# Ring grow light for one potted plant

**Who and why**
- People who keep a bonsai or house plant on a dim shelf or desk.
- They need a small ring-shaped LED lamp, adjustable in height and aim, that stands with the pot and grows with the plant.

**Use**
- One plant: pot foot up to 70 mm across, about 0.5 kg with soil.
- Light can be raised to at least 580 mm above the shelf.
- Head aims through at least 150° and stays where it is left.
- Adjusted by hand, without tools: at most 15 N for height and 3 N at the ring's edge for aim.
- White light and pink growth light, separately or together, dimmable, repeating daily by itself.
- Switching must not disturb the head.

**Loads and safety**
- With its pot, stands on a 10° slope at full height, with the head turned any way.
- At full height, the top of the stand bears an upward pull of 40 N.
- No surface above 65 °C in a 25 °C room.
- Indoor use, with drips from watering.

**Fits with**
- A USB-A port: 5 V, 1.5 A available, standard plug shell 12.0 × 4.5 mm.
- A port 1 m from the foot of the lamp, at full height.
- Our stock carton, 205 × 120 × 120 mm inside, with lead and controls.
- Postage band: 400 g for the complete lamp.

**Business**
- 50,000 a year.
- Factory cost aim: 7 US dollars, for a shelf price near 25.
- We make small household lamps. Our lathes and mills take bar up to 12 mm; anything larger must reach assembly finished to size.

---

## A tall lamp from a short carton

The carton is 205 mm long and the light must reach 580 mm, so the stand must nearly triple its height. A gooseneck of that length would have to be folded into the carton. When lowered, it would also bow and carry the light off the plant. A telescopic pole keeps the ring over the pot at every height.

The number of sections follows from the carton. Two sections need 23 mm of overlap at full height, 20 of it for a friction spring. With four sections and a closed height of 205 mm, the three strokes add up to about 367 mm and the light stops near 560 mm. That is too low, so I take five: four tubes and a rod. The strokes are 109, 112.7, 116.7 and 120.7 mm, 459 in all. The lamp is 200 mm high closed and 659 open with the ring level; the light's underside then stands at 646 mm.

## The pot is the ballast

At full height the lamp without its controller weighs about 0.29 kg, with its centre of mass near 196 mm. Standing on 10° without a pot, with the head to the rear, would take about 75 g more plate and carry the complete lamp past 400 g. The user always has a pot, so it stands on the base.

The base is a steel plate 95 mm square and 2.5 mm thick, 177 g. The pole stands 8.5 mm from the rear edge, which leaves 81 mm in front of its socket for a 70 mm pot. A central pole would take the pot's place. The ring's centre hangs 51 mm in front of the pole, 12 mm from the plate's centre.

The plate is pierced and blanked, countersunk from below, zinc plated and powder coated. The screw's seats stay free of paint.

## Sections that hold without a lock

Twist locks would add collars and need two hands at each joint. Instead, each inner section carries a curled phosphor-bronze sleeve, 0.18 mm thick, in a 0.2 mm gap. It presses outward with an estimated 35 N; at a friction value of 0.12 that gives 35 × 0.12 = 4 N, against about 1 N of weight on the lowest joint.

Two dimples stake each sleeve to its section. At full height the sleeve meets the necked mouth of the tube outside it, so it is also the stop. At 48 N, a fifth above the brief's pull, the dimples bear 48 / (2 × 1.5 × 0.2) = 80 MPa; hard phosphor bronze yields near 450.

The tubes are hard-drawn stainless, 7.5 to 4.7 mm across, with walls of 0.3 and 0.25 mm. Each mouth is rolled to 0.03 mm over the next section's diameter. The feet of the second to fourth tubes are rolled in, so that the next section lands there when closed. The top section is solid, because a set screw seats in it.

At the bottom, a brass plug is crimped into the largest tube. An M3 screw draws it into a brass socket whose 10.5 mm foot spreads the pole's bending on the plate.

## Aiming with one hand

The head weighs about 0.53 N and hangs 51 mm from the pivot: 27 N mm. A plain screw squeezing a fork would lose its grip as the faces wear. Here two disc springs in series press a bronze washer and the tongue's 2 mm blade on one solid cheek. With an estimated 117 N, two faces and a mean radius of 2.5 mm, friction is 2 × 0.12 × 117 × 2.5 = 70 N mm. The springs are pressed in by 0.22 mm in all; after about 0.13 mm of wear they barely hold the head, and the screw must be reset.

Screw head and springs pass through the near cheek, so no cheek has to bend and the joint can be set from outside. The tongue turns from 6° past level on one side, over the top, to 6° past level on the other: 192°.

Fork, tongue, plugs and socket are free-cutting brass, turned from bar within our 12 mm limit. The visible ones and the tongue are chromed.

## A ring that is its own heat sink

A ring of about 105 mm would fill the carton's depth; 89 mm, with a 51 mm opening, leaves room. It is too large for our machines, so the housing is die-cast aluminium that needs no machining. Both notches open to the rim, the screw's countersink is cored, and the walls have 1.5° of draft outside and 3° inside. A flat seat keys the tongue and keeps the ring level.

Heat limits the power. The ring has about 0.0141 m² of surface; at 10 W/m²K, the supply's full 7.5 W would warm it by 53 K. I use 5.4 W, which gives 38 K even if all of it becomes heat.

There are 48 LEDs in two channels of 24, one white and one pink. Two white LEDs in series need about 6 V, so on 5 V they run in parallel groups of four behind one resistor, at about 22.5 mA each.

An aluminium-core board would run cooler, but the cost aim decides for plain FR4. Through 1 mm of it the average drop is 5.4 × 0.001 / (0.3 × 0.00263) = 7 K. Thermal adhesive bonds it to the housing.

The frosted polycarbonate cover is injection moulded, 1.2 mm thick, with 0.3 mm of play round it for growth. Two skirts take soft silicone glue, and two tabs shut the notches.

## Controls in the lead

Keys on the head would push it out of aim, so they sit in a case in the lead, 82 × 20 × 10 mm. Case and back are moulded in ABS and snap together. Six snap windows of 6 × 2 mm and 0.15 mm of play round the back would let drips in, so the soft silicone used on the cover fills both. One compression-moulded silicone mat forms four keys and closes the key and lamp holes. The controller is to dim both channels at 12 MHz / (8 × 256) = 5.9 kHz and repeat a daily timer.

Screws, disc springs, grommets and the 1.8 m lead with its USB plug are bought.

## Building from the rod outward

1. Stake the springs. Feed each section into the next larger tube from its foot, and roll in that tube's mouth and, on all but the largest, its foot.
2. Crimp the bottom plug, stand the pole in its socket and screw it to the plate.
3. Screw the tongue to the housing. Solder the lead to the LED board and test it, then bond in the board and glue the cover.
4. Lock the top plug into the fork. Fit washer, head, springs and pivot screw; run the screw down until the springs are flat, then back 60°.
5. Put the head on the rod and tighten the set screw into its seat.
6. Solder the leads to the controller, fill the case and snap on the back. Fill the six windows and the seam round the back with soft silicone.

## Check against the brief

- **Carton:** met; 200 mm closed, 104 mm deep over plate and ring, 95 mm wide. The controller fits beside the plate, the coiled lead and its plug between plate and ring.
- **Light at 580 mm:** met, 646 mm.
- **Pot foot of 70 mm:** met, 81 mm free.
- **10° slope with pot:** met by calculation. With the head to the rear and a 0.5 kg pot centred 50 mm up, the centre of mass is 38 mm inside the edge and 104 mm high: 20°.
- **400 g:** met; 310 g plus about 30 g of lead.
- **Aim:** 192°, met. (70 + 27) / 95 = 1 N at the ring's edge; friction to be tested.
- **Height force:** about 4 N at the knuckle, perhaps 3 to 9 N with friction's spread; to be tested. Not met at the ring, where the pole binds.
- **40 N pull:** the dimples hold by calculation; necks, crimp and the set screw's seat to be pull-tested.
- **65 °C:** about 63 °C by the sum above, but that rests on an estimated 10 W/m²K and a cover as warm as the metal; to be tested, and the LED current must fall if the ring runs hotter.
- **Supply:** met; 5.4 / 5 = 1.1 A, standard plug.
- **Port 1 m away:** met; 1.8 m less 0.65 m of drop leaves 1.15 m.
- **Light modes, dimming, daily repeat:** to be tested once the controller's circuit and program, not in the model yet, are worked out; the keys are away from the head.
- **Drips:** to be tested; silicone fills the controller's 6 × 2 mm snap windows and the 0.15 mm seam round its back. Before release, both the sealed controller and the ring, whose tabs leave narrow gaps in the notches, must pass a drip test.
- **12 mm bar:** met, 10.5 mm at most.
- **7 dollars:** not costed; quotes are needed before release. Plain FR4, the unmachined casting and the thin plate serve it.
- **50,000 a year:** not shown; lathe time for 250,000 brass pieces has to be worked out.

Some weak spots stay open. Without a pot the lamp tips at about 12°, or 6.5° with the head to the rear; the buyer has yet to be asked whether that will do. The pole must be closed by its knuckle: pushed down by the ring, it binds, and by estimate it bends for good from about 16 N. The overlaps must grow, for which 66 mm of height is to spare, and the tubes must be stiffer. Greased stainless slides on stainless at the necks, so wear needs watching in a cycling test; if they gall, they need a coating. The sections swivel without a stop, so a user can wind the lead round the pole; the need to prevent that is missed. A stop has to limit the turn of all four joints together, in gaps of 0.2 mm and without loosening the springs. That has still to be worked out, and the model has no such stop.

design.py (build123d, millimetres) builds the pieces and their assembly, and ends with product, the parts list, where each made piece names the folder of its shop programs. Its other words: bodies: what moves as one, the first standing still; joins: how the copies of a body hold; joints: a tree, each at 0 in the pose drawn; holds_by: the pair that keeps a setting, or hand, or load; stops: copies that meet at the end of a range; cables: drawn only; order: each copy with the way it comes from, and how far; show: about six seconds of the product at work; limbs: a latch, tab or flap that bends as part of its piece; carries: the load of its use; yearly: how many are made in a year; spec: the ratings, loads, sizes and flows of such a product.

FILE: design.py
"""Ring grow light: an LED ring on a friction knuckle, a five-section telescopic pole, a square base and a USB lead with a controller."""
from math import cos, degrees, radians, sin, tan

from build123d import *


# Base
PLATE, PLATE_R = 95, 1.5
PLATE_T = 2.5
POLE_Y = PLATE / 2 - 8.5
M3_CLEAR, COUNTERSINK_D, SCREW_HEAD_D = 3.4, 6.9, 6.7  # seat of an ISO 10642 M3 head
SOCKET_H, SOCKET_FOOT_D, SOCKET_TOP_D = 23.5, 10.5, 9
SOCKET_BORE, SOCKET_FLOOR = 7.6, 5.5
PLUG_D, PLUG_L, PLUG_FLANGE, CRIMP_W, CRIMP_DEEP = 6.85, 9, 1, 2, 0.4  # bottom plug, the flange under the tube and the crimp groove
EDGE = 0.3  # chamfers of turned pieces

# Pole: four tubes and a rod, counted from the bottom
SECTION_D = {1: 7.5, 2: 6.5, 3: 5.6, 4: 4.7, 5: 3.8}
SECTION_L = {1: 140, 2: 136, 3: 140, 4: 144, 5: 153.5}  # for 200 to 660 mm of height
TUBE_WALL = {1: 0.3, 2: 0.25, 3: 0.25, 4: 0.25}  # aerial tube, hard drawn to 700 MPa and within 0.01
DRAWN_OUT = {2: 32, 3: 36, 4: 7, 5: 38}  # each section, from its closed place
NECK_L, NECK_CONE, GUIDE_PLAY = 2, 0.3, 0.03  # necked mouth
FOOT_IN, FOOT_L = 0.6, 0.9  # the cone at a tube's foot, in which the next section lands
SPRING_Z, SPRING_L, SPRING_T, SPRING_GAP, SPRING_LIP = 1, 20, 0.18, 1.5, 0.25
SPRING_PRESS = 0.04  # over its bore as drawn
SPRING_FREE = {2: 21, 3: 15, 4: 10, 5: 6}  # degrees that it stands open when free: each presses with 35 N and, greased, slides at 4 N
STAKE_Z, STAKE_D, STAKE_DEEP, STAKE_HOLE_DEEP = (4, 9), 1.5, 0.2, 0.6  # two dimples key the spring in holes of its section
GUIDE = SPRING_Z + SPRING_L + NECK_L  # overlap of two sections at full height

# Knuckle
KNUCKLE_D, TOP_PLUG_H, SET_SCREW_Z = 9, 8.5, 5.5
SET_SCREW_D, SET_SCREW_L, SET_SCREW_END = 2.5, 3, 0.3  # ISO 4026 M2.5
DIMPLE_D, DIMPLE_DEEP, DRILL_POINT = 2.6, 0.2, 31  # its drilled seat in the rod
TOP_BORE, TOP_BORE_DEEP = 3.9, 7.5
STUD_D, STUD_L, RELIEF_W, RELIEF_DEEP = 5, 7, 1.5, 0.55  # M5 on the top plug
PIVOT_Z, SLOT_W, SLOT_UNDER = 21, 2.7, 4.5  # pivot above the fork's foot, slot's floor below the pivot
FORK_THREAD, FORK_DRILL_D, FORK_DRILL_DEEP = 8.5, 4.2, 10
M3, PIVOT_HOLE, DISC_HOLE = 3, 3.2, 6.2  # the screw's head and its disc springs pass right through the near cheek
TONGUE_D, BLADE_T, COLLAR_T, PIVOT_REACH = 8, 2, 1.5, 6.5
SHANK_D, SHANK_L, SHANK_FLAT, SHANK_SCREW = 6, 8.5, 1.5, 5  # the flat, above the axis, keys the ring level; its screw, from the collar
WASHER_T, WASHER_R = 0.5, 0.3
DISC_D, DISC_T, DISC_H = 6, 0.3, 0.34  # 0.45 high when free; two in series press with 117 N, and the greased knuckle holds 70 N mm against the head's 27

# Head
RING_D, RING_BORE, RING_H, RING_EDGE_R = 89, 51, 13, 0.6
DRAFT_OUT, DRAFT_IN, DRAFT_PIN = 1.5, 3, 5  # for the die
RIM, LEDGE, RING_FLOOR, FLOOR_R = 1, 0.8, 1.5, 0.8
SEAT_W, SEAT_Y, SEAT_R = 6.3, 35.5, 1  # seat for the tongue's flat
GROMMET_HOLE, GROMMET_ANGLE = 5, 17
COVER_T, COVER_PLAY = 1.2, 0.3
SKIRT_T, SKIRT_TOP, TAB_T, TAB_TOP = 1, 3, 1.5, 5  # the cover's two glued skirts, and its tabs in the housing's notches
COVER_D, COVER_BORE = RING_D - 2 * (RIM + COVER_PLAY), RING_BORE + 2 * (RIM + COVER_PLAY)
LED_BOARD_D, LED_BOARD_BORE, BOARD_T = 82, 57.4, 1
BOARD_NOTCH_W, BOARD_NOTCH_Y, BOARD_NOTCH_R = 9, 34, 1  # in the LED board, round the tongue's seat
HEAD_PADS, HEAD_PAD_ANGLE = (34.85, 39, 30.7), 11  # radii of the plus, white and pink solder pads

# Lead and controller, behind the pole
LEAD_D, CORE_D = 3, 1
GROMMET_D, GROMMET_NECK, GROMMET_GROOVE, GROMMET_LIP, GROMMET_TAIL = 6.8, 5.3, 1.8, 1.2, 5
CASE_L, CASE_W, CASE_H, CASE_R, CASE_EDGE_R, WALL, CASE_DRAFT, CASE_PLAY = 82, 20, 10, 4, 2, 1.5, 1, 0.15
BARB_X, BARB_W, BARB_H, BARB_OUT, WINDOW_R = 28, 5, 1.5, 0.55, 0.5
RAIL_W, RAIL_TOP, SADDLE_TOP = 1.2, 3.2, 3.5
STOP_T, STOP_W, STOP_H, STOP_R = 1, 2.4, 6, 0.3  # four ribs in the case, at the ends of the board
BOARD_L, BOARD_W, BOARD_R = 66, 16, 1
KEY_PITCH, KEY_D, KEY_OUT, KEY_PLAY, PLUNGER_D, SWITCH_H = 14, 6, 1.2, 0.3, 3, 2.5
KEY_GAP = 0.15  # between plunger and switch
MAT_L, MAT_T, MAT_R, MAT_SQUEEZE = 59, 1.2, 1.7, 0.4
WEB_R, WEB_T = 4.8, 0.5  # each key hangs in a thin, closed web of the mat
LAMP_PITCH, LAMP_D = 3.5, 1.6  # three timer lamps, in a row between the last two keys
WIRE_X, WIRE_PITCH = 30.5, 4.2  # solder holes at both ends of the board
USB_W, USB_T, USB_L = 12, 4.5, 12  # USB 2.0 standard-A shell
USB_GRIP = (18, 16, 8)
LEAD_BEHIND, CASE_Y, USB_Y = 20, 130, 240  # where the lead hangs and lies; it is 1.8 m long

CHANNEL_H = RING_H - RING_FLOOR
SEAT_Z = RING_H / 2 + SHANK_FLAT
TONGUE_SCREW_Y = RING_D / 2 - SHANK_SCREW
MAT_TOP = CASE_H - WALL - RAIL_TOP - BOARD_T
KEYS = [((i - 1.5) * KEY_PITCH, 0) for i in range(4)]
LAMPS = [(KEY_PITCH, i * LAMP_PITCH) for i in (-1, 0, 1)]
BARBS = [(x, side) for x in (-BARB_X, 0, BARB_X) for side in (-1, 1)]
UP = (Align.CENTER, Align.CENTER, Align.MIN)
DOWN = (Align.CENTER, Align.CENTER, Align.MAX)


def bore(n):
    return SECTION_D[n] - 2 * TUBE_WALL[n]


def slope(height, angle):
    return height * tan(radians(angle))


def ends(part):
    """The round edges of a turned piece's lowest and highest face."""
    rings = part.edges().filter_by(GeomType.CIRCLE).group_by(Axis.Z)
    return rings[0].sort_by(SortBy.RADIUS)[-1:] + rings[-1].sort_by(SortBy.RADIUS)[-1:]


def make_base_plate():
    with BuildPart() as p:
        with BuildSketch():
            RectangleRounded(PLATE, PLATE, PLATE_R)
        extrude(amount=PLATE_T)
        with Locations(Plane((0, POLE_Y, 0), z_dir=(0, 0, -1))):
            CounterSinkHole(M3_CLEAR / 2, COUNTERSINK_D / 2, counter_sink_angle=90)
    return p.part


def make_socket():
    with BuildPart() as p:
        Cone(SOCKET_FOOT_D / 2, SOCKET_TOP_D / 2, SOCKET_H, align=UP)
        with Locations((0, 0, SOCKET_H)):
            CounterBoreHole(M3_CLEAR / 2, SOCKET_BORE / 2, SOCKET_H - SOCKET_FLOOR)
        chamfer(p.edges().group_by(Axis.Z)[-1].sort_by(SortBy.RADIUS)[0], EDGE)
    return p.part


def make_bottom_plug():
    with BuildPart() as p:
        Cylinder(PLUG_D / 2, PLUG_L, align=UP)
        Cylinder(SECTION_D[1] / 2, PLUG_FLANGE, align=UP)
        chamfer(ends(p.part), EDGE)
        with BuildSketch(Plane.XZ):
            with Locations((bore(1) / 2, (PLUG_L + PLUG_FLANGE) / 2)):
                Rectangle(2 * CRIMP_DEEP, CRIMP_W)
        revolve(axis=Axis.Z, mode=Mode.SUBTRACT)
        Hole(M3 / 2)
    return p.part


def front(r, z):
    """A plane that looks at the front, r from the axis and z high."""
    return Plane((0, -r, z), x_dir=(1, 0, 0), z_dir=(0, -1, 0))


def stake_holes(n):
    with BuildPart() as p:
        with Locations(*[front(SECTION_D[n] / 2, z) for z in STAKE_Z]):
            Cylinder(STAKE_D / 2, STAKE_HOLE_DEEP, align=DOWN)
    return p.part


def make_tube(n):
    """Tube n, of one wall throughout. Its mouth is necked to guide the next section; its foot is rolled in behind it or, on the lowest, beaded into the plug."""
    r, neck, length, holes = bore(n) / 2, (SECTION_D[n + 1] + GUIDE_PLAY) / 2, SECTION_L[n], stake_holes(n)
    bead = [(r - deep, (PLUG_L - PLUG_FLANGE) / 2 + k * CRIMP_W / 4) for deep, k in ((0, -2), (CRIMP_DEEP, -1), (CRIMP_DEEP, 1), (0, 2))]
    foot = [(r, 0), *bead] if n == 1 else [(r - FOOT_IN, 0), (r, FOOT_L)]
    inside = [*foot, (r, length - NECK_L), (neck, length - NECK_L + NECK_CONE), (neck, length)]
    with BuildPart() as p:
        with BuildSketch(Plane.XZ):
            Polygon(*[(x + TUBE_WALL[n], z) for x, z in inside], *inside[::-1], align=None)
        revolve(axis=Axis.Z)
        if n > 1:
            add(holes, mode=Mode.SUBTRACT)
    return p.part


def make_top_rod():
    holes = stake_holes(5)
    with BuildPart() as p:  # solid
        Cylinder(SECTION_D[5] / 2, SECTION_L[5], align=UP)
        chamfer(ends(p.part), EDGE)
        add(holes, mode=Mode.SUBTRACT)
        with Locations(front(SECTION_D[5] / 2 - DIMPLE_DEEP, SECTION_L[5] - TOP_BORE_DEEP + SET_SCREW_Z)):
            Cylinder(DIMPLE_D / 2, DIMPLE_D, align=UP, mode=Mode.SUBTRACT)
            Cone(0, DIMPLE_D / 2, slope(DIMPLE_D / 2, DRILL_POINT), align=DOWN, mode=Mode.SUBTRACT)
    return p.part


def spring_curl(n):
    """Middle radius of the spring on section n, and the angle that it wraps."""
    r = (bore(n - 1) + SPRING_PRESS - SPRING_T) / 2
    return r, 360 - degrees(SPRING_GAP / r)


def make_sleeve(n):
    """The spring of section n before it is staked: a split sleeve that presses on the bore around it."""
    r, wrap = spring_curl(n)
    with BuildPart() as p:
        with BuildSketch():
            with BuildLine():
                wing = CenterArc((0, 0), r, -90, wrap / 2)
                Line(wing @ 1, wing @ 1 + (wing % 1) * SPRING_LIP)
            trace(line_width=SPRING_T)
        extrude(amount=SPRING_L)
        mirror(about=Plane.YZ)
    return p.part


def stakes(d, inner, outer):
    with BuildPart() as p:
        with Locations(*[front(0, z - SPRING_Z) for z in STAKE_Z]):
            Cylinder(d / 2, 2 * outer, align=UP)
        Cylinder(outer, SPRING_L, align=UP, mode=Mode.INTERSECT)
        Cylinder(inner, SPRING_L, align=UP, mode=Mode.SUBTRACT)
    return p.part


def make_spring(n):
    """The sleeve's back is staked into two holes of its section, so that they slide and swivel as one. The dimples stay clear of the section's bore."""
    r, floor = spring_curl(n)[0], SECTION_D[n] / 2 - STAKE_DEEP
    sleeve, pegs, pits = make_sleeve(n), stakes(STAKE_D, floor, r), stakes(STAKE_D - 2 * SPRING_T, floor + SPRING_T, r + SPRING_T)
    with BuildPart() as p:  # the dimples lack their radii
        add([sleeve, pegs])
        add(pits, mode=Mode.SUBTRACT)
    return p.part


def make_top_plug():
    with BuildPart() as p:
        Cylinder(KNUCKLE_D / 2, TOP_PLUG_H, align=UP)
        chamfer(ends(p.part), EDGE)
        Cylinder(STUD_D / 2 - RELIEF_DEEP, TOP_PLUG_H + RELIEF_W, align=UP)
        with Locations((0, 0, TOP_PLUG_H + RELIEF_W)):
            Cylinder(STUD_D / 2, STUD_L - RELIEF_W, align=UP)
        chamfer(ends(p.part)[-1], RELIEF_DEEP)
        Cylinder(TOP_BORE / 2, TOP_BORE_DEEP, align=UP, mode=Mode.SUBTRACT)
        with Locations(front(0, SET_SCREW_Z)):
            Cylinder(SET_SCREW_D / 2, KNUCKLE_D, align=UP, mode=Mode.SUBTRACT)
    return p.part


def make_fork():
    """The pivot screw presses the blade on the far cheek, which is tapped; the near cheek only shields the springs."""
    r = KNUCKLE_D / 2
    with BuildPart() as p:
        Cylinder(r, PIVOT_Z, align=UP)
        chamfer(ends(p.part)[0], EDGE)
        with Locations((0, 0, PIVOT_Z)):
            Sphere(r)
        Cylinder(STUD_D / 2, FORK_THREAD, align=UP, mode=Mode.SUBTRACT)  # M5
        Cylinder(FORK_DRILL_D / 2, FORK_DRILL_DEEP, align=UP, mode=Mode.SUBTRACT)
        with Locations((-BLADE_T / 2, 0, PIVOT_Z - SLOT_UNDER)):
            Box(SLOT_W, 2 * KNUCKLE_D, 2 * KNUCKLE_D, align=(Align.MIN, Align.CENTER, Align.MIN), mode=Mode.SUBTRACT)
        with Locations(Plane.YZ.shift_origin((0, 0, PIVOT_Z))):
            Cylinder(M3 / 2, KNUCKLE_D, align=DOWN, mode=Mode.SUBTRACT)
            Cylinder(DISC_HOLE / 2, KNUCKLE_D, align=UP, mode=Mode.SUBTRACT)
    return p.part


def make_friction_washer():
    """Its square foot stands on the slot's floor, so that the blade can't turn the springs or the screw."""
    with BuildPart() as p:
        with BuildSketch() as outline:
            Circle(TONGUE_D / 2)
            Rectangle(TONGUE_D, SLOT_UNDER, align=(Align.CENTER, Align.MAX))
            fillet(outline.vertices().group_by(Axis.Y)[0], WASHER_R)
            Circle(PIVOT_HOLE / 2, mode=Mode.SUBTRACT)
        extrude(amount=WASHER_T)
    return p.part


def make_tongue():
    """The eye is at the origin, the shank points up and its flat faces +y."""
    with BuildPart() as p:
        Cylinder(TONGUE_D / 2, PIVOT_REACH, align=UP)
        Cylinder(SHANK_D / 2, PIVOT_REACH + SHANK_L, align=UP)
        chamfer(ends(p.part)[-1], EDGE)
        Sphere(TONGUE_D / 2)
        with Locations((0, 0, PIVOT_REACH - COLLAR_T)), GridLocations(BLADE_T + TONGUE_D, 0, 2, 1):
            Box(TONGUE_D, 2 * TONGUE_D, 2 * TONGUE_D, align=DOWN, mode=Mode.SUBTRACT)
        with Locations((0, SHANK_FLAT, PIVOT_REACH)):
            Box(SHANK_D, SHANK_D, SHANK_L, align=(Align.CENTER, Align.MIN, Align.MIN), mode=Mode.SUBTRACT)
        with Locations(Plane.YZ):
            Hole(PIVOT_HOLE / 2)
        with Locations(front(0, PIVOT_REACH + SHANK_SCREW)):
            Hole(M3 / 2)
    return p.part


def radial(angle, r):
    """A plane that looks outward at the ring's mid height, so many degrees from the rear."""
    out = Vector(sin(radians(angle)), cos(radians(angle)), 0)
    return Plane(out * r + (0, 0, RING_H / 2), x_dir=(0, 0, 1), z_dir=out)


def wall_notches():
    """Tongue and lead drop in from the rim: a flat-topped notch at the rear, and a round-topped one beside it."""
    wall = Plane.XZ.offset(-TONGUE_SCREW_Y)
    with BuildPart() as p:
        with BuildSketch(wall):
            Trapezoid(SEAT_W + 2 * slope(SEAT_Z, DRAFT_IN), SEAT_Z, 90 - DRAFT_IN, align=(Align.CENTER, Align.MIN))
        with BuildSketch(Plane(Rot(0, 0, -GROMMET_ANGLE) * wall.location)):
            with Locations((0, RING_H / 2)):
                Circle(GROMMET_HOLE / 2)
            Trapezoid(GROMMET_HOLE + 2 * slope(RING_H / 2, DRAFT_IN), RING_H / 2, 90 - DRAFT_IN, align=(Align.CENTER, Align.MIN))
        extrude(amount=-2 * SHANK_SCREW)
    return p.part


def screw_seat():
    """The cored, countersunk hole of the tongue's screw."""
    with BuildPart() as p:
        with Locations((0, TONGUE_SCREW_Y, RING_H)):
            Cone(M3_CLEAR / 2, M3_CLEAR / 2 + slope(RING_H - SEAT_Z, DRAFT_PIN), RING_H - SEAT_Z, align=DOWN)
            Cone(M3_CLEAR / 2, COUNTERSINK_D / 2, (COUNTERSINK_D - M3_CLEAR) / 2, align=DOWN)
    return p.part


def make_housing():
    """A channel that opens downward and leaves the die finished; its rim is z = 0 and the rear is +y."""
    inner, outer, hollows = RING_BORE / 2, RING_D / 2, [wall_notches(), screw_seat()]
    lean = slope(CHANNEL_H - COVER_T, DRAFT_IN)
    with BuildPart() as channel:
        with BuildSketch(Plane.XZ):
            a, b = inner + RIM + LEDGE, outer - RIM - LEDGE
            Polygon((a, COVER_T), (b, COVER_T), (b - lean, CHANNEL_H), (a + lean, CHANNEL_H), align=None)
        revolve(axis=Axis.Z)
        with BuildSketch(Plane.XY.offset(SEAT_Z)):
            with Locations((0, SEAT_Y)):
                RectangleRounded(SEAT_W, RING_D / 2 - SEAT_Y, SEAT_R, align=(Align.CENTER, Align.MIN))
        extrude(amount=RING_H - SEAT_Z, taper=-DRAFT_IN, mode=Mode.SUBTRACT)
        fillet(channel.edges().group_by(Axis.Z)[-1], FLOOR_R)
    with BuildPart() as p:
        with BuildSketch(Plane.XZ) as section:
            Polygon((inner, 0), (outer, 0), (outer - slope(RING_H, DRAFT_OUT), RING_H), (inner + slope(RING_H, DRAFT_IN), RING_H), align=None)
            fillet(section.vertices().group_by(Axis.Y)[-1], RING_EDGE_R)
        revolve(axis=Axis.Z)
        add(channel, mode=Mode.SUBTRACT)
        with BuildSketch():
            Circle(outer - RIM)
            Circle(inner + RIM, mode=Mode.SUBTRACT)
        extrude(amount=COVER_T, mode=Mode.SUBTRACT)
        add(hollows, mode=Mode.SUBTRACT)
    return p.part


def make_cover():
    """Lies on both ledges. Its skirts reach into the channel and take the glue, 0.3 thick and out of sight; two tabs shut the notches under tongue and lead."""
    lean, wall = slope(SKIRT_TOP - COVER_T, DRAFT_IN), RING_D / 2 - slope(RING_H / 2, DRAFT_OUT)
    with BuildPart() as p:
        with BuildSketch(Plane.XZ) as section:
            Polygon((COVER_BORE / 2, 0), (COVER_D / 2, 0), (COVER_D / 2, COVER_T), (COVER_BORE / 2, COVER_T), align=None)
            for r, way in ((COVER_BORE / 2 + LEDGE, 1), (COVER_D / 2 - LEDGE, -1)):
                corners = [(r, COVER_T), (r + way * (SKIRT_T + 2 * lean), COVER_T), (r + way * (SKIRT_T + lean), SKIRT_TOP), (r + way * lean, SKIRT_TOP)]
                Polygon(*corners[::way], align=None)
            fillet(section.vertices().group_by(Axis.Y)[1].sort_by(Axis.X)[1:-1], COVER_PLAY)
        revolve(axis=Axis.Z)
        for angle, d in ((0, SEAT_W), (GROMMET_ANGLE, GROMMET_HOLE)):
            for thickness, top in ((TAB_T + SKIRT_T, SKIRT_TOP), (TAB_T, TAB_TOP)):
                with BuildSketch(Plane.XY.rotated((0, 0, -angle))):
                    with Locations((0, wall)):
                        Rectangle(d, thickness, align=(Align.CENTER, Align.MAX))
                extrude(amount=top, taper=DRAFT_OUT)
            with Locations(radial(angle, wall)):
                Hole(d / 2, depth=TAB_T + SKIRT_T)
    return p.part


def make_led_board():
    with BuildPart() as p:
        with BuildSketch():
            Circle(LED_BOARD_D / 2)
            Circle(LED_BOARD_BORE / 2, mode=Mode.SUBTRACT)
            with Locations((0, BOARD_NOTCH_Y)):
                RectangleRounded(BOARD_NOTCH_W, BOARD_NOTCH_W, BOARD_NOTCH_R, align=(Align.CENTER, Align.MIN), mode=Mode.SUBTRACT)
        extrude(amount=BOARD_T)
    return p.part


def case_body(inset):
    with BuildPart() as p:
        with BuildSketch():
            RectangleRounded(CASE_L - 2 * inset, CASE_W - 2 * inset, CASE_R - inset)
        extrude(amount=CASE_H - inset, taper=CASE_DRAFT)
        fillet(p.edges().group_by(Axis.Z)[-1], CASE_EDGE_R - inset)
    return p.part


def lead_notch():
    with BuildPart() as p:
        with BuildSketch(Plane.YZ):
            with Locations((0, CASE_H / 2)):
                Circle(GROMMET_HOLE / 2)
            Trapezoid(GROMMET_HOLE + 2 * slope(CASE_H / 2, DRAFT_IN), CASE_H / 2, 90 - DRAFT_IN, align=(Align.CENTER, Align.MIN))
        extrude(amount=CASE_L, both=True)
    return p.part


def barb_windows():
    with BuildPart() as p:
        with Locations((0, 0, WALL)), GridLocations(BARB_X, 0, 3, 1):
            Box(BARB_W + 2 * WINDOW_R, 2 * CASE_W, BARB_H + WINDOW_R, align=UP)
        fillet(p.edges().filter_by(Axis.Y), WINDOW_R)
    return p.part


def make_case():
    """The controller's shell, open below, with its keys on top and a notch for a lead in each end."""
    body, hollows = case_body(0), [case_body(WALL), lead_notch(), barb_windows()]
    with BuildPart() as p:
        add(body)
        add(hollows, mode=Mode.SUBTRACT)
        with BuildSketch(Plane.XY.offset(CASE_H - WALL)):
            with GridLocations(BOARD_L + 2 * CASE_PLAY + STOP_T, CASE_W - 2 * WALL - STOP_W / 2, 2, 2):
                Rectangle(STOP_T, STOP_W)
        extrude(amount=-STOP_H, taper=CASE_DRAFT / 2)
        fillet(p.edges(Select.NEW), STOP_R)
        with Locations(*KEYS):
            Hole(KEY_D / 2 + KEY_PLAY)
        with Locations(*LAMPS):
            Hole(LAMP_D / 2)
    return p.part

def make_back():
    """Snaps into the case; two rails carry the board, and a saddle at each end closes on the grommet."""
    length, width = CASE_L - 2 * (WALL + CASE_PLAY), CASE_W - 2 * (WALL + CASE_PLAY)
    with BuildPart() as p:
        with BuildSketch():
            RectangleRounded(length, width, CASE_R - WALL)
            Rectangle(CASE_L, GROMMET_HOLE - CASE_PLAY)
        extrude(amount=WALL)
        with BuildSketch(Plane.XY.offset(WALL)):
            with GridLocations(0, width - RAIL_W, 1, 2):
                Rectangle(BOARD_L - 2 * CASE_PLAY, RAIL_W)
        extrude(amount=RAIL_TOP - WALL)
        with BuildSketch(Plane.XY.offset(WALL)):
            with GridLocations(CASE_L - WALL, 0, 2, 1):
                Rectangle(WALL, GROMMET_HOLE - CASE_PLAY)
        extrude(amount=SADDLE_TOP - WALL)
        with Locations(Plane.YZ.shift_origin((0, 0, CASE_H / 2))):
            Hole(GROMMET_HOLE / 2)
        for x, side in BARBS:
            with BuildSketch(Plane.YZ.offset(x)):
                Polygon((side * width / 2, WALL), (side * (width / 2 + BARB_OUT), WALL), (side * (width / 2 + BARB_OUT), WALL + BARB_H / 3), (side * width / 2, WALL + BARB_H), align=None)
            extrude(amount=BARB_W / 2, both=True)
    return p.part


def make_controller_board():
    with BuildPart() as p:
        with BuildSketch():
            RectangleRounded(BOARD_L, BOARD_W, BOARD_R)
        extrude(amount=BOARD_T)
    return p.part


def make_keypad():
    """One closed, translucent mat, squeezed between the case's top and the board: it shuts the key and lamp holes, and its skirt runs round the parts. z = 0 is the board's face."""
    width = BOARD_W - 2 * CASE_PLAY
    with BuildPart() as p:
        with BuildSketch(Plane.XY.offset(MAT_TOP)):
            RectangleRounded(MAT_L, width, MAT_R)
        extrude(amount=-MAT_TOP - MAT_SQUEEZE)
        with BuildSketch(Plane.XY.offset(MAT_TOP - MAT_T)):
            RectangleRounded(MAT_L - 2 * RAIL_W, width - 2 * RAIL_W, MAT_R - RAIL_W)
        extrude(amount=-MAT_TOP, mode=Mode.SUBTRACT)
        with BuildSketch(Plane.XY.offset(MAT_TOP - WEB_T)):
            with Locations(*KEYS):
                Circle(WEB_R)
                Circle(KEY_D / 2, mode=Mode.SUBTRACT)
        extrude(amount=-MAT_T, mode=Mode.SUBTRACT)
        with Locations((0, 0, MAT_TOP)), Locations(*KEYS):
            Cylinder(KEY_D / 2, WALL + KEY_OUT, align=UP)
            Cylinder(PLUNGER_D / 2, MAT_TOP - SWITCH_H - KEY_GAP, align=DOWN)
        fillet(p.edges().group_by(Axis.Z)[-1], KEY_OUT)
    return p.part


def make_grommet():
    """z = 0 is the wall's outer face, and the tail points out. The notch squeezes its neck."""
    with BuildPart() as p:
        Cylinder(GROMMET_D / 2, GROMMET_LIP, align=UP)
        Cylinder(GROMMET_NECK / 2, GROMMET_GROOVE, align=DOWN)
        with Locations((0, 0, GROMMET_LIP)):
            Cone(GROMMET_HOLE / 2, LEAD_D / 2 + 0.5, GROMMET_TAIL, align=UP)
        with Locations((0, 0, -GROMMET_GROOVE)):
            Cylinder(GROMMET_D / 2, GROMMET_LIP, align=DOWN)
        Hole(LEAD_D / 2)
    return p.part


def make_usb_grip():
    with BuildPart() as p:
        Box(*USB_GRIP, align=(Align.MAX, Align.CENTER, Align.CENTER))
        fillet(p.edges().filter_by(Axis.X), 2)
        with Locations(Plane.YZ.offset(-USB_GRIP[0])):
            Cone(LEAD_D / 2 + 0.5, GROMMET_D / 2, GROMMET_TAIL, align=DOWN)
    return p.part


def make_usb_shell():
    with BuildPart() as p:
        with BuildSketch(Plane.YZ):
            RectangleRounded(USB_W, USB_T, 0.5)
        extrude(amount=USB_L)
        with BuildSketch(Plane.YZ.offset(USB_L)):
            Rectangle(USB_W - 0.6, USB_T / 2 - 0.3, align=(Align.CENTER, Align.MIN))
        extrude(amount=-9, mode=Mode.SUBTRACT)
    return p.part


def make_countersunk_screw(length):
    with BuildPart() as p:  # ISO 10642 M3
        Cylinder(M3 / 2, length, align=DOWN)
        Cone(M3 / 2, SCREW_HEAD_D / 2, (SCREW_HEAD_D - M3) / 2, align=DOWN)
        with BuildSketch():
            RegularPolygon(1, 6, major_radius=False)
        extrude(amount=-1.3, mode=Mode.SUBTRACT)
    return p.part


def make_pivot_screw():
    with BuildPart() as p:  # ISO 7380 M3 x 6
        Cylinder(2.85, 1.65, align=UP)
        fillet(ends(p.part)[-1], 1.4)
        Cylinder(M3 / 2, 6, align=DOWN)
        with BuildSketch(Plane.XY.offset(1.65)):
            RegularPolygon(1, 6, major_radius=False)
        extrude(amount=-1.1, mode=Mode.SUBTRACT)
    return p.part


def make_set_screw():
    with BuildPart() as p:
        Cylinder(SET_SCREW_D / 2, SET_SCREW_L, align=DOWN)
        chamfer(ends(p.part)[0], SET_SCREW_END)
        with BuildSketch():
            RegularPolygon(0.65, 6, major_radius=False)
        extrude(amount=-1.2, mode=Mode.SUBTRACT)
    return p.part


def make_disc_spring():
    """As fitted; its rim lies on z = 0."""
    with BuildPart() as p:
        with BuildSketch(Plane.XZ):
            Polygon((DISC_D / 2, 0), (DISC_D / 2, DISC_T), (PIVOT_HOLE / 2, DISC_H), (PIVOT_HOLE / 2, DISC_H - DISC_T), align=None)
        revolve(axis=Axis.Z)
    return p.part


# Heights of the pieces as the lamp stands
PLUG_Z = PLATE_T + SOCKET_FLOOR
FOOT, STROKE = {1: PLUG_Z + PLUG_FLANGE}, {}
for n in DRAWN_OUT:
    landing = PLUG_L - PLUG_FLANGE if n == 2 else (bore(n - 1) - SECTION_D[n]) / 2 * FOOT_L / FOOT_IN  # on the plug, or in the foot of the tube around it
    FOOT[n], STROKE[n] = FOOT[n - 1] + landing + DRAWN_OUT[n], SECTION_L[n - 1] - landing - GUIDE
TOP_PLUG_Z = FOOT[5] + SECTION_L[5] - TOP_BORE_DEEP
SET_SCREW_TIP = SECTION_D[5] / 2 - DIMPLE_DEEP - slope((DIMPLE_D - SET_SCREW_D) / 2 + SET_SCREW_END, DRILL_POINT)
SCREW_SUNK = (COUNTERSINK_D - SCREW_HEAD_D) / 2
DISC_X = BLADE_T / 2 + WASHER_T + DISC_H  # where the rims of the two disc springs meet
PIVOT = Vector(0, POLE_Y, TOP_PLUG_Z + TOP_PLUG_H + PIVOT_Z)
HEAD = Location(PIVOT - (0, RING_D / 2 + PIVOT_REACH, RING_H / 2))
LED_BOARD = HEAD * Location((0, 0, CHANNEL_H), (0, 180, 0))
HEAD_GROMMET = HEAD * radial(GROMMET_ANGLE, RING_D / 2 - slope(RING_H / 2, DRAFT_OUT)).location
CASE = Plane((-CASE_H / 2, CASE_Y, CASE_W / 2), x_dir=(0, -1, 0), z_dir=(1, 0, 0)).location  # lies on its edge
CASE_BOARD = CASE * Location((0, 0, RAIL_TOP))
KEYPAD = CASE_BOARD * Location((0, 0, BOARD_T))
CASE_GROMMETS = [CASE * Plane((way * CASE_L / 2, 0, CASE_H / 2), z_dir=(way, 0, 0)).location for way in (1, -1)]
USB = Plane((0, USB_Y, USB_GRIP[1] / 2), x_dir=(0, 1, 0), z_dir=(1, 0, 0)).location


def on_pole(z):
    return Location((0, POLE_Y, z))


def on_pivot(x, way=1):
    return Plane(PIVOT + (x, 0, 0), x_dir=(0, 1, 0), z_dir=(way, 0, 0)).location


if __name__ == "__main__":
    disc, grommet = make_disc_spring(), make_grommet()
    assembly = Compound(children=[
        Location() * make_base_plate(),  # Base plate-1
        Location((0, POLE_Y, SCREW_SUNK), (180, 0, 0)) * make_countersunk_screw(16),  # Base screw-1
        on_pole(PLATE_T) * make_socket(),  # Socket-1
        on_pole(PLUG_Z) * make_bottom_plug(),  # Bottom plug-1
        on_pole(FOOT[1]) * make_tube(1),  # Tube 1-1
        on_pole(FOOT[2]) * make_tube(2),  # Tube 2-1
        on_pole(FOOT[3]) * make_tube(3),  # Tube 3-1
        on_pole(FOOT[4]) * make_tube(4),  # Tube 4-1
        on_pole(FOOT[5]) * make_top_rod(),  # Top rod-1
        on_pole(FOOT[2] + SPRING_Z) * make_spring(2),  # Friction spring 2-1
        on_pole(FOOT[3] + SPRING_Z) * make_spring(3),  # Friction spring 3-1
        on_pole(FOOT[4] + SPRING_Z) * make_spring(4),  # Friction spring 4-1
        on_pole(FOOT[5] + SPRING_Z) * make_spring(5),  # Friction spring 5-1
        on_pole(TOP_PLUG_Z) * make_top_plug(),  # Top plug-1
        on_pole(TOP_PLUG_Z) * front(SET_SCREW_TIP + SET_SCREW_L, SET_SCREW_Z).location * make_set_screw(),  # Set screw-1
        on_pole(TOP_PLUG_Z + TOP_PLUG_H) * make_fork(),  # Fork-1
        on_pivot(DISC_X + DISC_H) * make_pivot_screw(),  # Pivot screw, thread lock-1
        *[on_pivot(DISC_X, way) * disc for way in (-1, 1)],  # Disc spring
        on_pivot(BLADE_T / 2) * make_friction_washer(),  # Friction washer-1
        Location(PIVOT, (90, 0, 0)) * make_tongue(),  # Tongue-1
        HEAD * make_housing(),  # Ring housing-1
        HEAD * Location((0, TONGUE_SCREW_Y, RING_H - SCREW_SUNK)) * make_countersunk_screw(10),  # Tongue screw, thread lock-1
        LED_BOARD * make_led_board(),  # LED board-1
        HEAD * make_cover(),  # Diffuser cover-1
        *[place * grommet for place in (HEAD_GROMMET, *CASE_GROMMETS)],  # Strain relief grommet
        CASE * make_case(),  # Controller case-1
        CASE * make_back(),  # Controller back-1
        CASE_BOARD * make_controller_board(),  # Controller board-1
        KEYPAD * make_keypad(),  # Keypad-1
        USB * make_usb_grip(),  # USB plug-1
        USB * make_usb_shell(),  # USB plug shell-1
    ])


def through(body, place, point, way):
    """A point that a cable passes, and its direction there, given in a piece's own coordinates."""
    at = (place * Location(point)).position
    return [body, list(at), list((place * Location(Vector(point) + way)).position - at)]


def cable(d, finish, *points):
    return {"d": d, "finish": finish, "through": list(points)}


def made(folder, material, finish, **more):
    return {"folder": folder, "material": material, "finish": finish, **more}


def stage(n):
    """Section n takes its spring, then the smaller sections from its foot; foot and mouth are rolled on them."""
    steps = [{"put": [SECTION[n]]}]
    if n in SPRING:
        steps += [{"put": [SPRING[n]], "from": [0, 0, -1], "travel": GUIDE}]
    if n + 1 in SECTION:
        steps += [stage(n + 1), {"put": [f"@stage {n + 1}"], "from": [0, 0, -1], "travel": PIVOT.Z - FOOT[n]}]
    if n == 1:
        steps += [{"put": ["Bottom plug-1"], "from": [0, 0, -1], "travel": 15}]
    return {"group": f"stage {n}", "steps": steps}


INSIDE = -GROMMET_GROOVE - GROMMET_LIP - 0.5  # where a lead's jacket ends, behind its grommet
OUTSIDE = GROMMET_LIP + GROMMET_TAIL
HANG = Location((0, POLE_Y + LEAD_BEHIND, 0))
PAD_WAY = Vector(-sin(radians(HEAD_PAD_ANGLE)), cos(radians(HEAD_PAD_ANGLE)), 0)
CORES = ("red plastic", "white plastic", "black plastic")
TILT_OVER = 6  # past level, until the tongue meets the slot's floor
KEY_PRESS = 4.2
BODY = {1: "frame", 2: "tube 2", 3: "tube 3", 4: "tube 4", 5: "rod"}
SECTION = {**{n: f"Tube {n}-1" for n in TUBE_WALL}, 5: "Top rod-1"}
SPRING = {n: f"Friction spring {n}-1" for n in DRAWN_OUT}
PAINT, PLASTIC, POLISHED = "#dcdce0 paint", "white plastic", "polished stainless steel"

product = {
    "name": "Ring grow light on a telescopic pole",
    "yearly": 50000,
    "pieces": {
        "Base plate": made("base_plate", "steel DC01", PAINT),
        "Socket": made("socket", "brass C360", "chrome"),
        "Bottom plug": made("bottom_plug", "brass C360", "brass"),
        **{f"Tube {n}": made(f"tube_{n}", "stainless steel 304", POLISHED, set=True) for n in TUBE_WALL},  # hard drawn
        "Top rod": made("top_rod", "stainless steel 304", POLISHED),  # hard drawn
        **{f"Friction spring {n}": made(f"spring_{n}", "phosphor bronze", "phosphor bronze", flexible=True, set=True) for n in DRAWN_OUT},
        "Top plug": made("top_plug", "brass C360", "chrome"),
        "Fork": made("fork", "brass C360", "chrome"),
        "Tongue": made("tongue", "brass C360", "chrome"),
        "Friction washer": made("friction_washer", "phosphor bronze", "phosphor bronze"),
        "Ring housing": made("housing", "aluminium A380", PAINT),
        "LED board": made("led_board", "FR4", PLASTIC),
        "Diffuser cover": made("cover", "PC", "#ffc8e8 frosted clear"),
        "Controller case": made("case", "ABS", PLASTIC),
        "Controller back": made("back", "ABS", PLASTIC),
        "Controller board": made("controller_board", "FR4", "green plastic"),
        "Keypad": made("keypad", "silicone", "frosted clear"),
        "Base screw": {"bought": "ISO10642 M3x16", "finish": "stainless steel"},  # with a locking patch
        "Set screw": {"bought": "ISO4026 M2.5x3", "finish": "stainless steel"},  # with a locking patch
        "Pivot screw, thread lock": {"bought": "ISO7380 M3x6", "finish": "stainless steel"},  # a nylon patch, so that it can be set again
        "Disc spring": {"bought": "disc spring 6 x 3.2 x 0.3, free height 0.45", "material": "spring steel", "finish": "zinc steel", "grams": 0.05},
        "Tongue screw, thread lock": {"bought": "ISO10642 M3x10", "finish": "stainless steel"},
        "Strain relief grommet": {"bought": "strain relief grommet for a 5 mm hole, moulded on its 3 mm lead", "material": "TPE", "finish": "white rubber", "grams": 0.2},
        "USB plug": {"bought": "USB-A plug 5 V 2 A, moulded on its lead", "material": "PVC", "finish": PLASTIC, "grams": 4},
        "USB plug shell": {"bought": "USB-A plug 5 V 2 A, moulded on its lead", "material": "steel", "finish": "nickel", "grams": 2},
    },
    "bodies": {
        "frame": ["Base plate-1"],  # with the controller and the plug, which only hang on the lead
        **{BODY[n]: [SECTION[n], SPRING[n]] for n in (2, 3, 4)},
        "rod": [SECTION[5], SPRING[5], "Top plug-1", "Set screw-1", "Fork-1", "Pivot screw, thread lock-1", "Disc spring-1", "Disc spring-2", "Friction washer-1"],
        "head": ["Tongue-1", "Ring housing-1", "Tongue screw, thread lock-1", "LED board-1", "Diffuser cover-1", "Strain relief grommet-1"],
    },
    "joins": [
        ["Tube 1-1", "Bottom plug-1", "crimp"],
        *[[SPRING[n], SECTION[n], "stake"] for n in DRAWN_OUT],
        ["Top plug-1", "Fork-1", "glue"],  # thread locker on the M5 stud; the head comes off the pole at the set screw
        ["LED board-1", "Ring housing-1", "glue"],  # thermal adhesive
        ["Diffuser cover-1", "Ring housing-1", "glue"],  # neutral silicone round both skirts, which lets it grow
        ["Controller back-1", "Controller case-1", "snap"],  # soft silicone then fills the six windows and the seam round the back
    ],
    "joints": [  # all are greased; the round sections also swivel, without a stop
        *[{"name": f"lift {n}", "type": "turn-slide", "on": BODY[n - 1], "moves": BODY[n], "at": [0, POLE_Y, FOOT[n]], "axis": [0, 0, 1],
           "range": {"slide": [-out, STROKE[n] - out]}, "holds_by": [SPRING[n], SECTION[n - 1]]} for n, out in DRAWN_OUT.items()],
        {"name": "tilt", "type": "hinge", "on": "rod", "moves": "head", "at": list(PIVOT), "axis": [-1, 0, 0],
         "range": [-TILT_OVER, 180 + TILT_OVER], "holds_by": ["Friction washer-1", "Tongue-1"]},
    ],
    "stops": [
        *[{"joint": f"lift {n}.slide", "at": STROKE[n] - out, "between": [SPRING[n], SECTION[n - 1]]} for n, out in DRAWN_OUT.items()],
        *[{"joint": f"lift {n}.slide", "at": -out, "between": [SECTION[n], "Bottom plug-1" if n == 2 else SECTION[n - 1]]} for n, out in DRAWN_OUT.items()],
        *[{"joint": "tilt", "at": at, "between": ["Tongue-1", "Fork-1"]} for at in (-TILT_OVER, 180 + TILT_OVER)],
    ],
    "limbs": [{"name": f"key {n}", "of": "Keypad-1", "box": [[x - WEB_R, -WEB_R, 1], [x + WEB_R, WEB_R, CASE_H]],
               "at": list((KEYPAD * Location((x - WEB_R, y, MAT_TOP))).position), "axis": list(Plane(KEYPAD).y_dir), "range": [0, KEY_PRESS]} for n, (x, y) in enumerate(KEYS, 1)],
    "cables": [
        cable(LEAD_D, PLASTIC, through("head", HEAD_GROMMET, (0, 0, INSIDE), (0, 0, 1)), through("head", HEAD_GROMMET, (0, 0, OUTSIDE), (0, 0, 1)),
              through("rod", HANG, (0, 0, PIVOT.Z - 8), (0, 0, -1)), through("frame", HANG, (0, 0, 40), (0, 0, -1)),
              through("frame", CASE_GROMMETS[0], (0, 0, OUTSIDE), (0, 0, -1)), through("frame", CASE_GROMMETS[0], (0, 0, INSIDE), (0, 0, -1))),
        cable(LEAD_D, PLASTIC, through("frame", CASE_GROMMETS[1], (0, 0, INSIDE), (0, 0, 1)), through("frame", CASE_GROMMETS[1], (0, 0, OUTSIDE), (0, 0, 1)),
              through("frame", USB, (-USB_GRIP[0] - GROMMET_TAIL, 0, 0), (1, 0, 0))),
        *[cable(CORE_D, colour, through("head", HEAD_GROMMET, (0, 0, INSIDE), (0, 0, -1)), through("head", LED_BOARD, PAD_WAY * r + (0, 0, BOARD_T), (0, 0, -1)))
          for colour, r in zip(CORES, HEAD_PADS)],
        *[cable(CORE_D, colour, through("frame", CASE_GROMMETS[0], (0, 0, INSIDE), (0, 0, -1)), through("frame", CASE_BOARD, (WIRE_X, k * WIRE_PITCH, BOARD_T), (0, 0, -1)))
          for colour, k in zip(CORES, (1, 0, -1))],
        *[cable(CORE_D, colour, through("frame", CASE_GROMMETS[1], (0, 0, INSIDE), (0, 0, -1)), through("frame", CASE_BOARD, (-WIRE_X, k * WIRE_PITCH / 2, BOARD_T), (0, 0, -1)))
          for colour, k in zip(CORES[::2], (1, -1))],
    ],
    "order": [
        {"put": ["Base plate-1"]},
        {"put": ["Socket-1"], "from": [0, 0, 1], "travel": 10},
        stage(1),
        {"put": ["@stage 1"], "from": [0, 0, 1], "travel": 30},
        {"put": ["Base screw-1"], "from": [0, 0, -1], "travel": 20},
        {"group": "knuckle", "steps": [
            {"put": ["Fork-1"]},
            {"put": ["Top plug-1"], "from": [0, 0, -1], "travel": 10},
            {"put": ["Friction washer-1"], "from": [0, 0, 1], "travel": 15},
            {"group": "head", "steps": [
                {"put": ["Ring housing-1"]},
                {"put": ["Tongue-1"], "from": [0, 0, -1], "travel": 15},
                {"put": ["Tongue screw, thread lock-1"], "from": [0, 0, 1], "travel": 15},
                {"put": ["LED board-1", "Strain relief grommet-1"], "from": [0, 0, -1], "travel": 15},  # the lead is soldered on and tested first
                {"put": ["Diffuser cover-1"], "from": [0, 0, -1], "travel": 10}]},
            {"put": ["@head"], "from": [0, 0, 1], "travel": 15},  # the slot is 0.2 wider than blade and washer
            {"put": ["Disc spring-1"], "from": [1, 0, 0], "travel": 10},
            {"put": ["Disc spring-2"], "from": [1, 0, 0], "travel": 10},
            {"put": ["Pivot screw, thread lock-1"], "from": [1, 0, 0], "travel": 15}]},  # until the springs lie flat, then back by 60 degrees
        {"put": ["@knuckle"], "from": [0, 0, 1], "travel": 15},
        {"put": ["Set screw-1"], "from": [0, -1, 0], "travel": 10},
        {"group": "controller", "steps": [
            {"put": ["Controller case-1"]},
            {"put": ["Keypad-1"], "from": [-1, 0, 0], "travel": 15},
            {"put": ["Controller board-1"], "from": [-1, 0, 0], "travel": 15},
            {"put": ["Strain relief grommet-2", "Strain relief grommet-3"], "from": [-1, 0, 0], "travel": 15},
            {"put": ["Controller back-1"], "from": [-1, 0, 0], "travel": 15}]},
        {"put": ["@controller"], "from": [0, 0, 1], "travel": 30},
        {"put": ["USB plug-1", "USB plug shell-1"], "from": [0, 0, 1], "travel": 30},  # they come on one lead with the third grommet
    ],
    "show": [
        {"move": {"key 1": KEY_PRESS}, "seconds": 0.2},
        {"light": True, "move": {"key 1": 0}, "seconds": 0.6},
        {"move": {f"lift {n}.slide": -out for n, out in DRAWN_OUT.items()}, "seconds": 1},
        {"move": {f"lift {n}.slide": STROKE[n] - out for n, out in DRAWN_OUT.items()}, "seconds": 1.6},
        {"move": {f"lift {n}.slide": 0 for n in DRAWN_OUT}, "seconds": 1.2},
        {"move": {"tilt": 100}, "seconds": 1},
        {"move": {"tilt": 0}, "seconds": 1},
    ],
    "carries": [{"on": ["Base plate-1"], "newtons": 20}],  # the pot, which is the ballast: from 0.2 kg the lamp stands on 14 degrees in any pose
    "spec": {"volts": 5, "watts": 5.4, "size": [PLATE, None, 313], "grams": 310, "loads": [{"on": "Top plug-1", "newtons": 48, "way": [0, 0, 1], "at": [0, POLE_Y, TOP_PLUG_Z]}]},
}
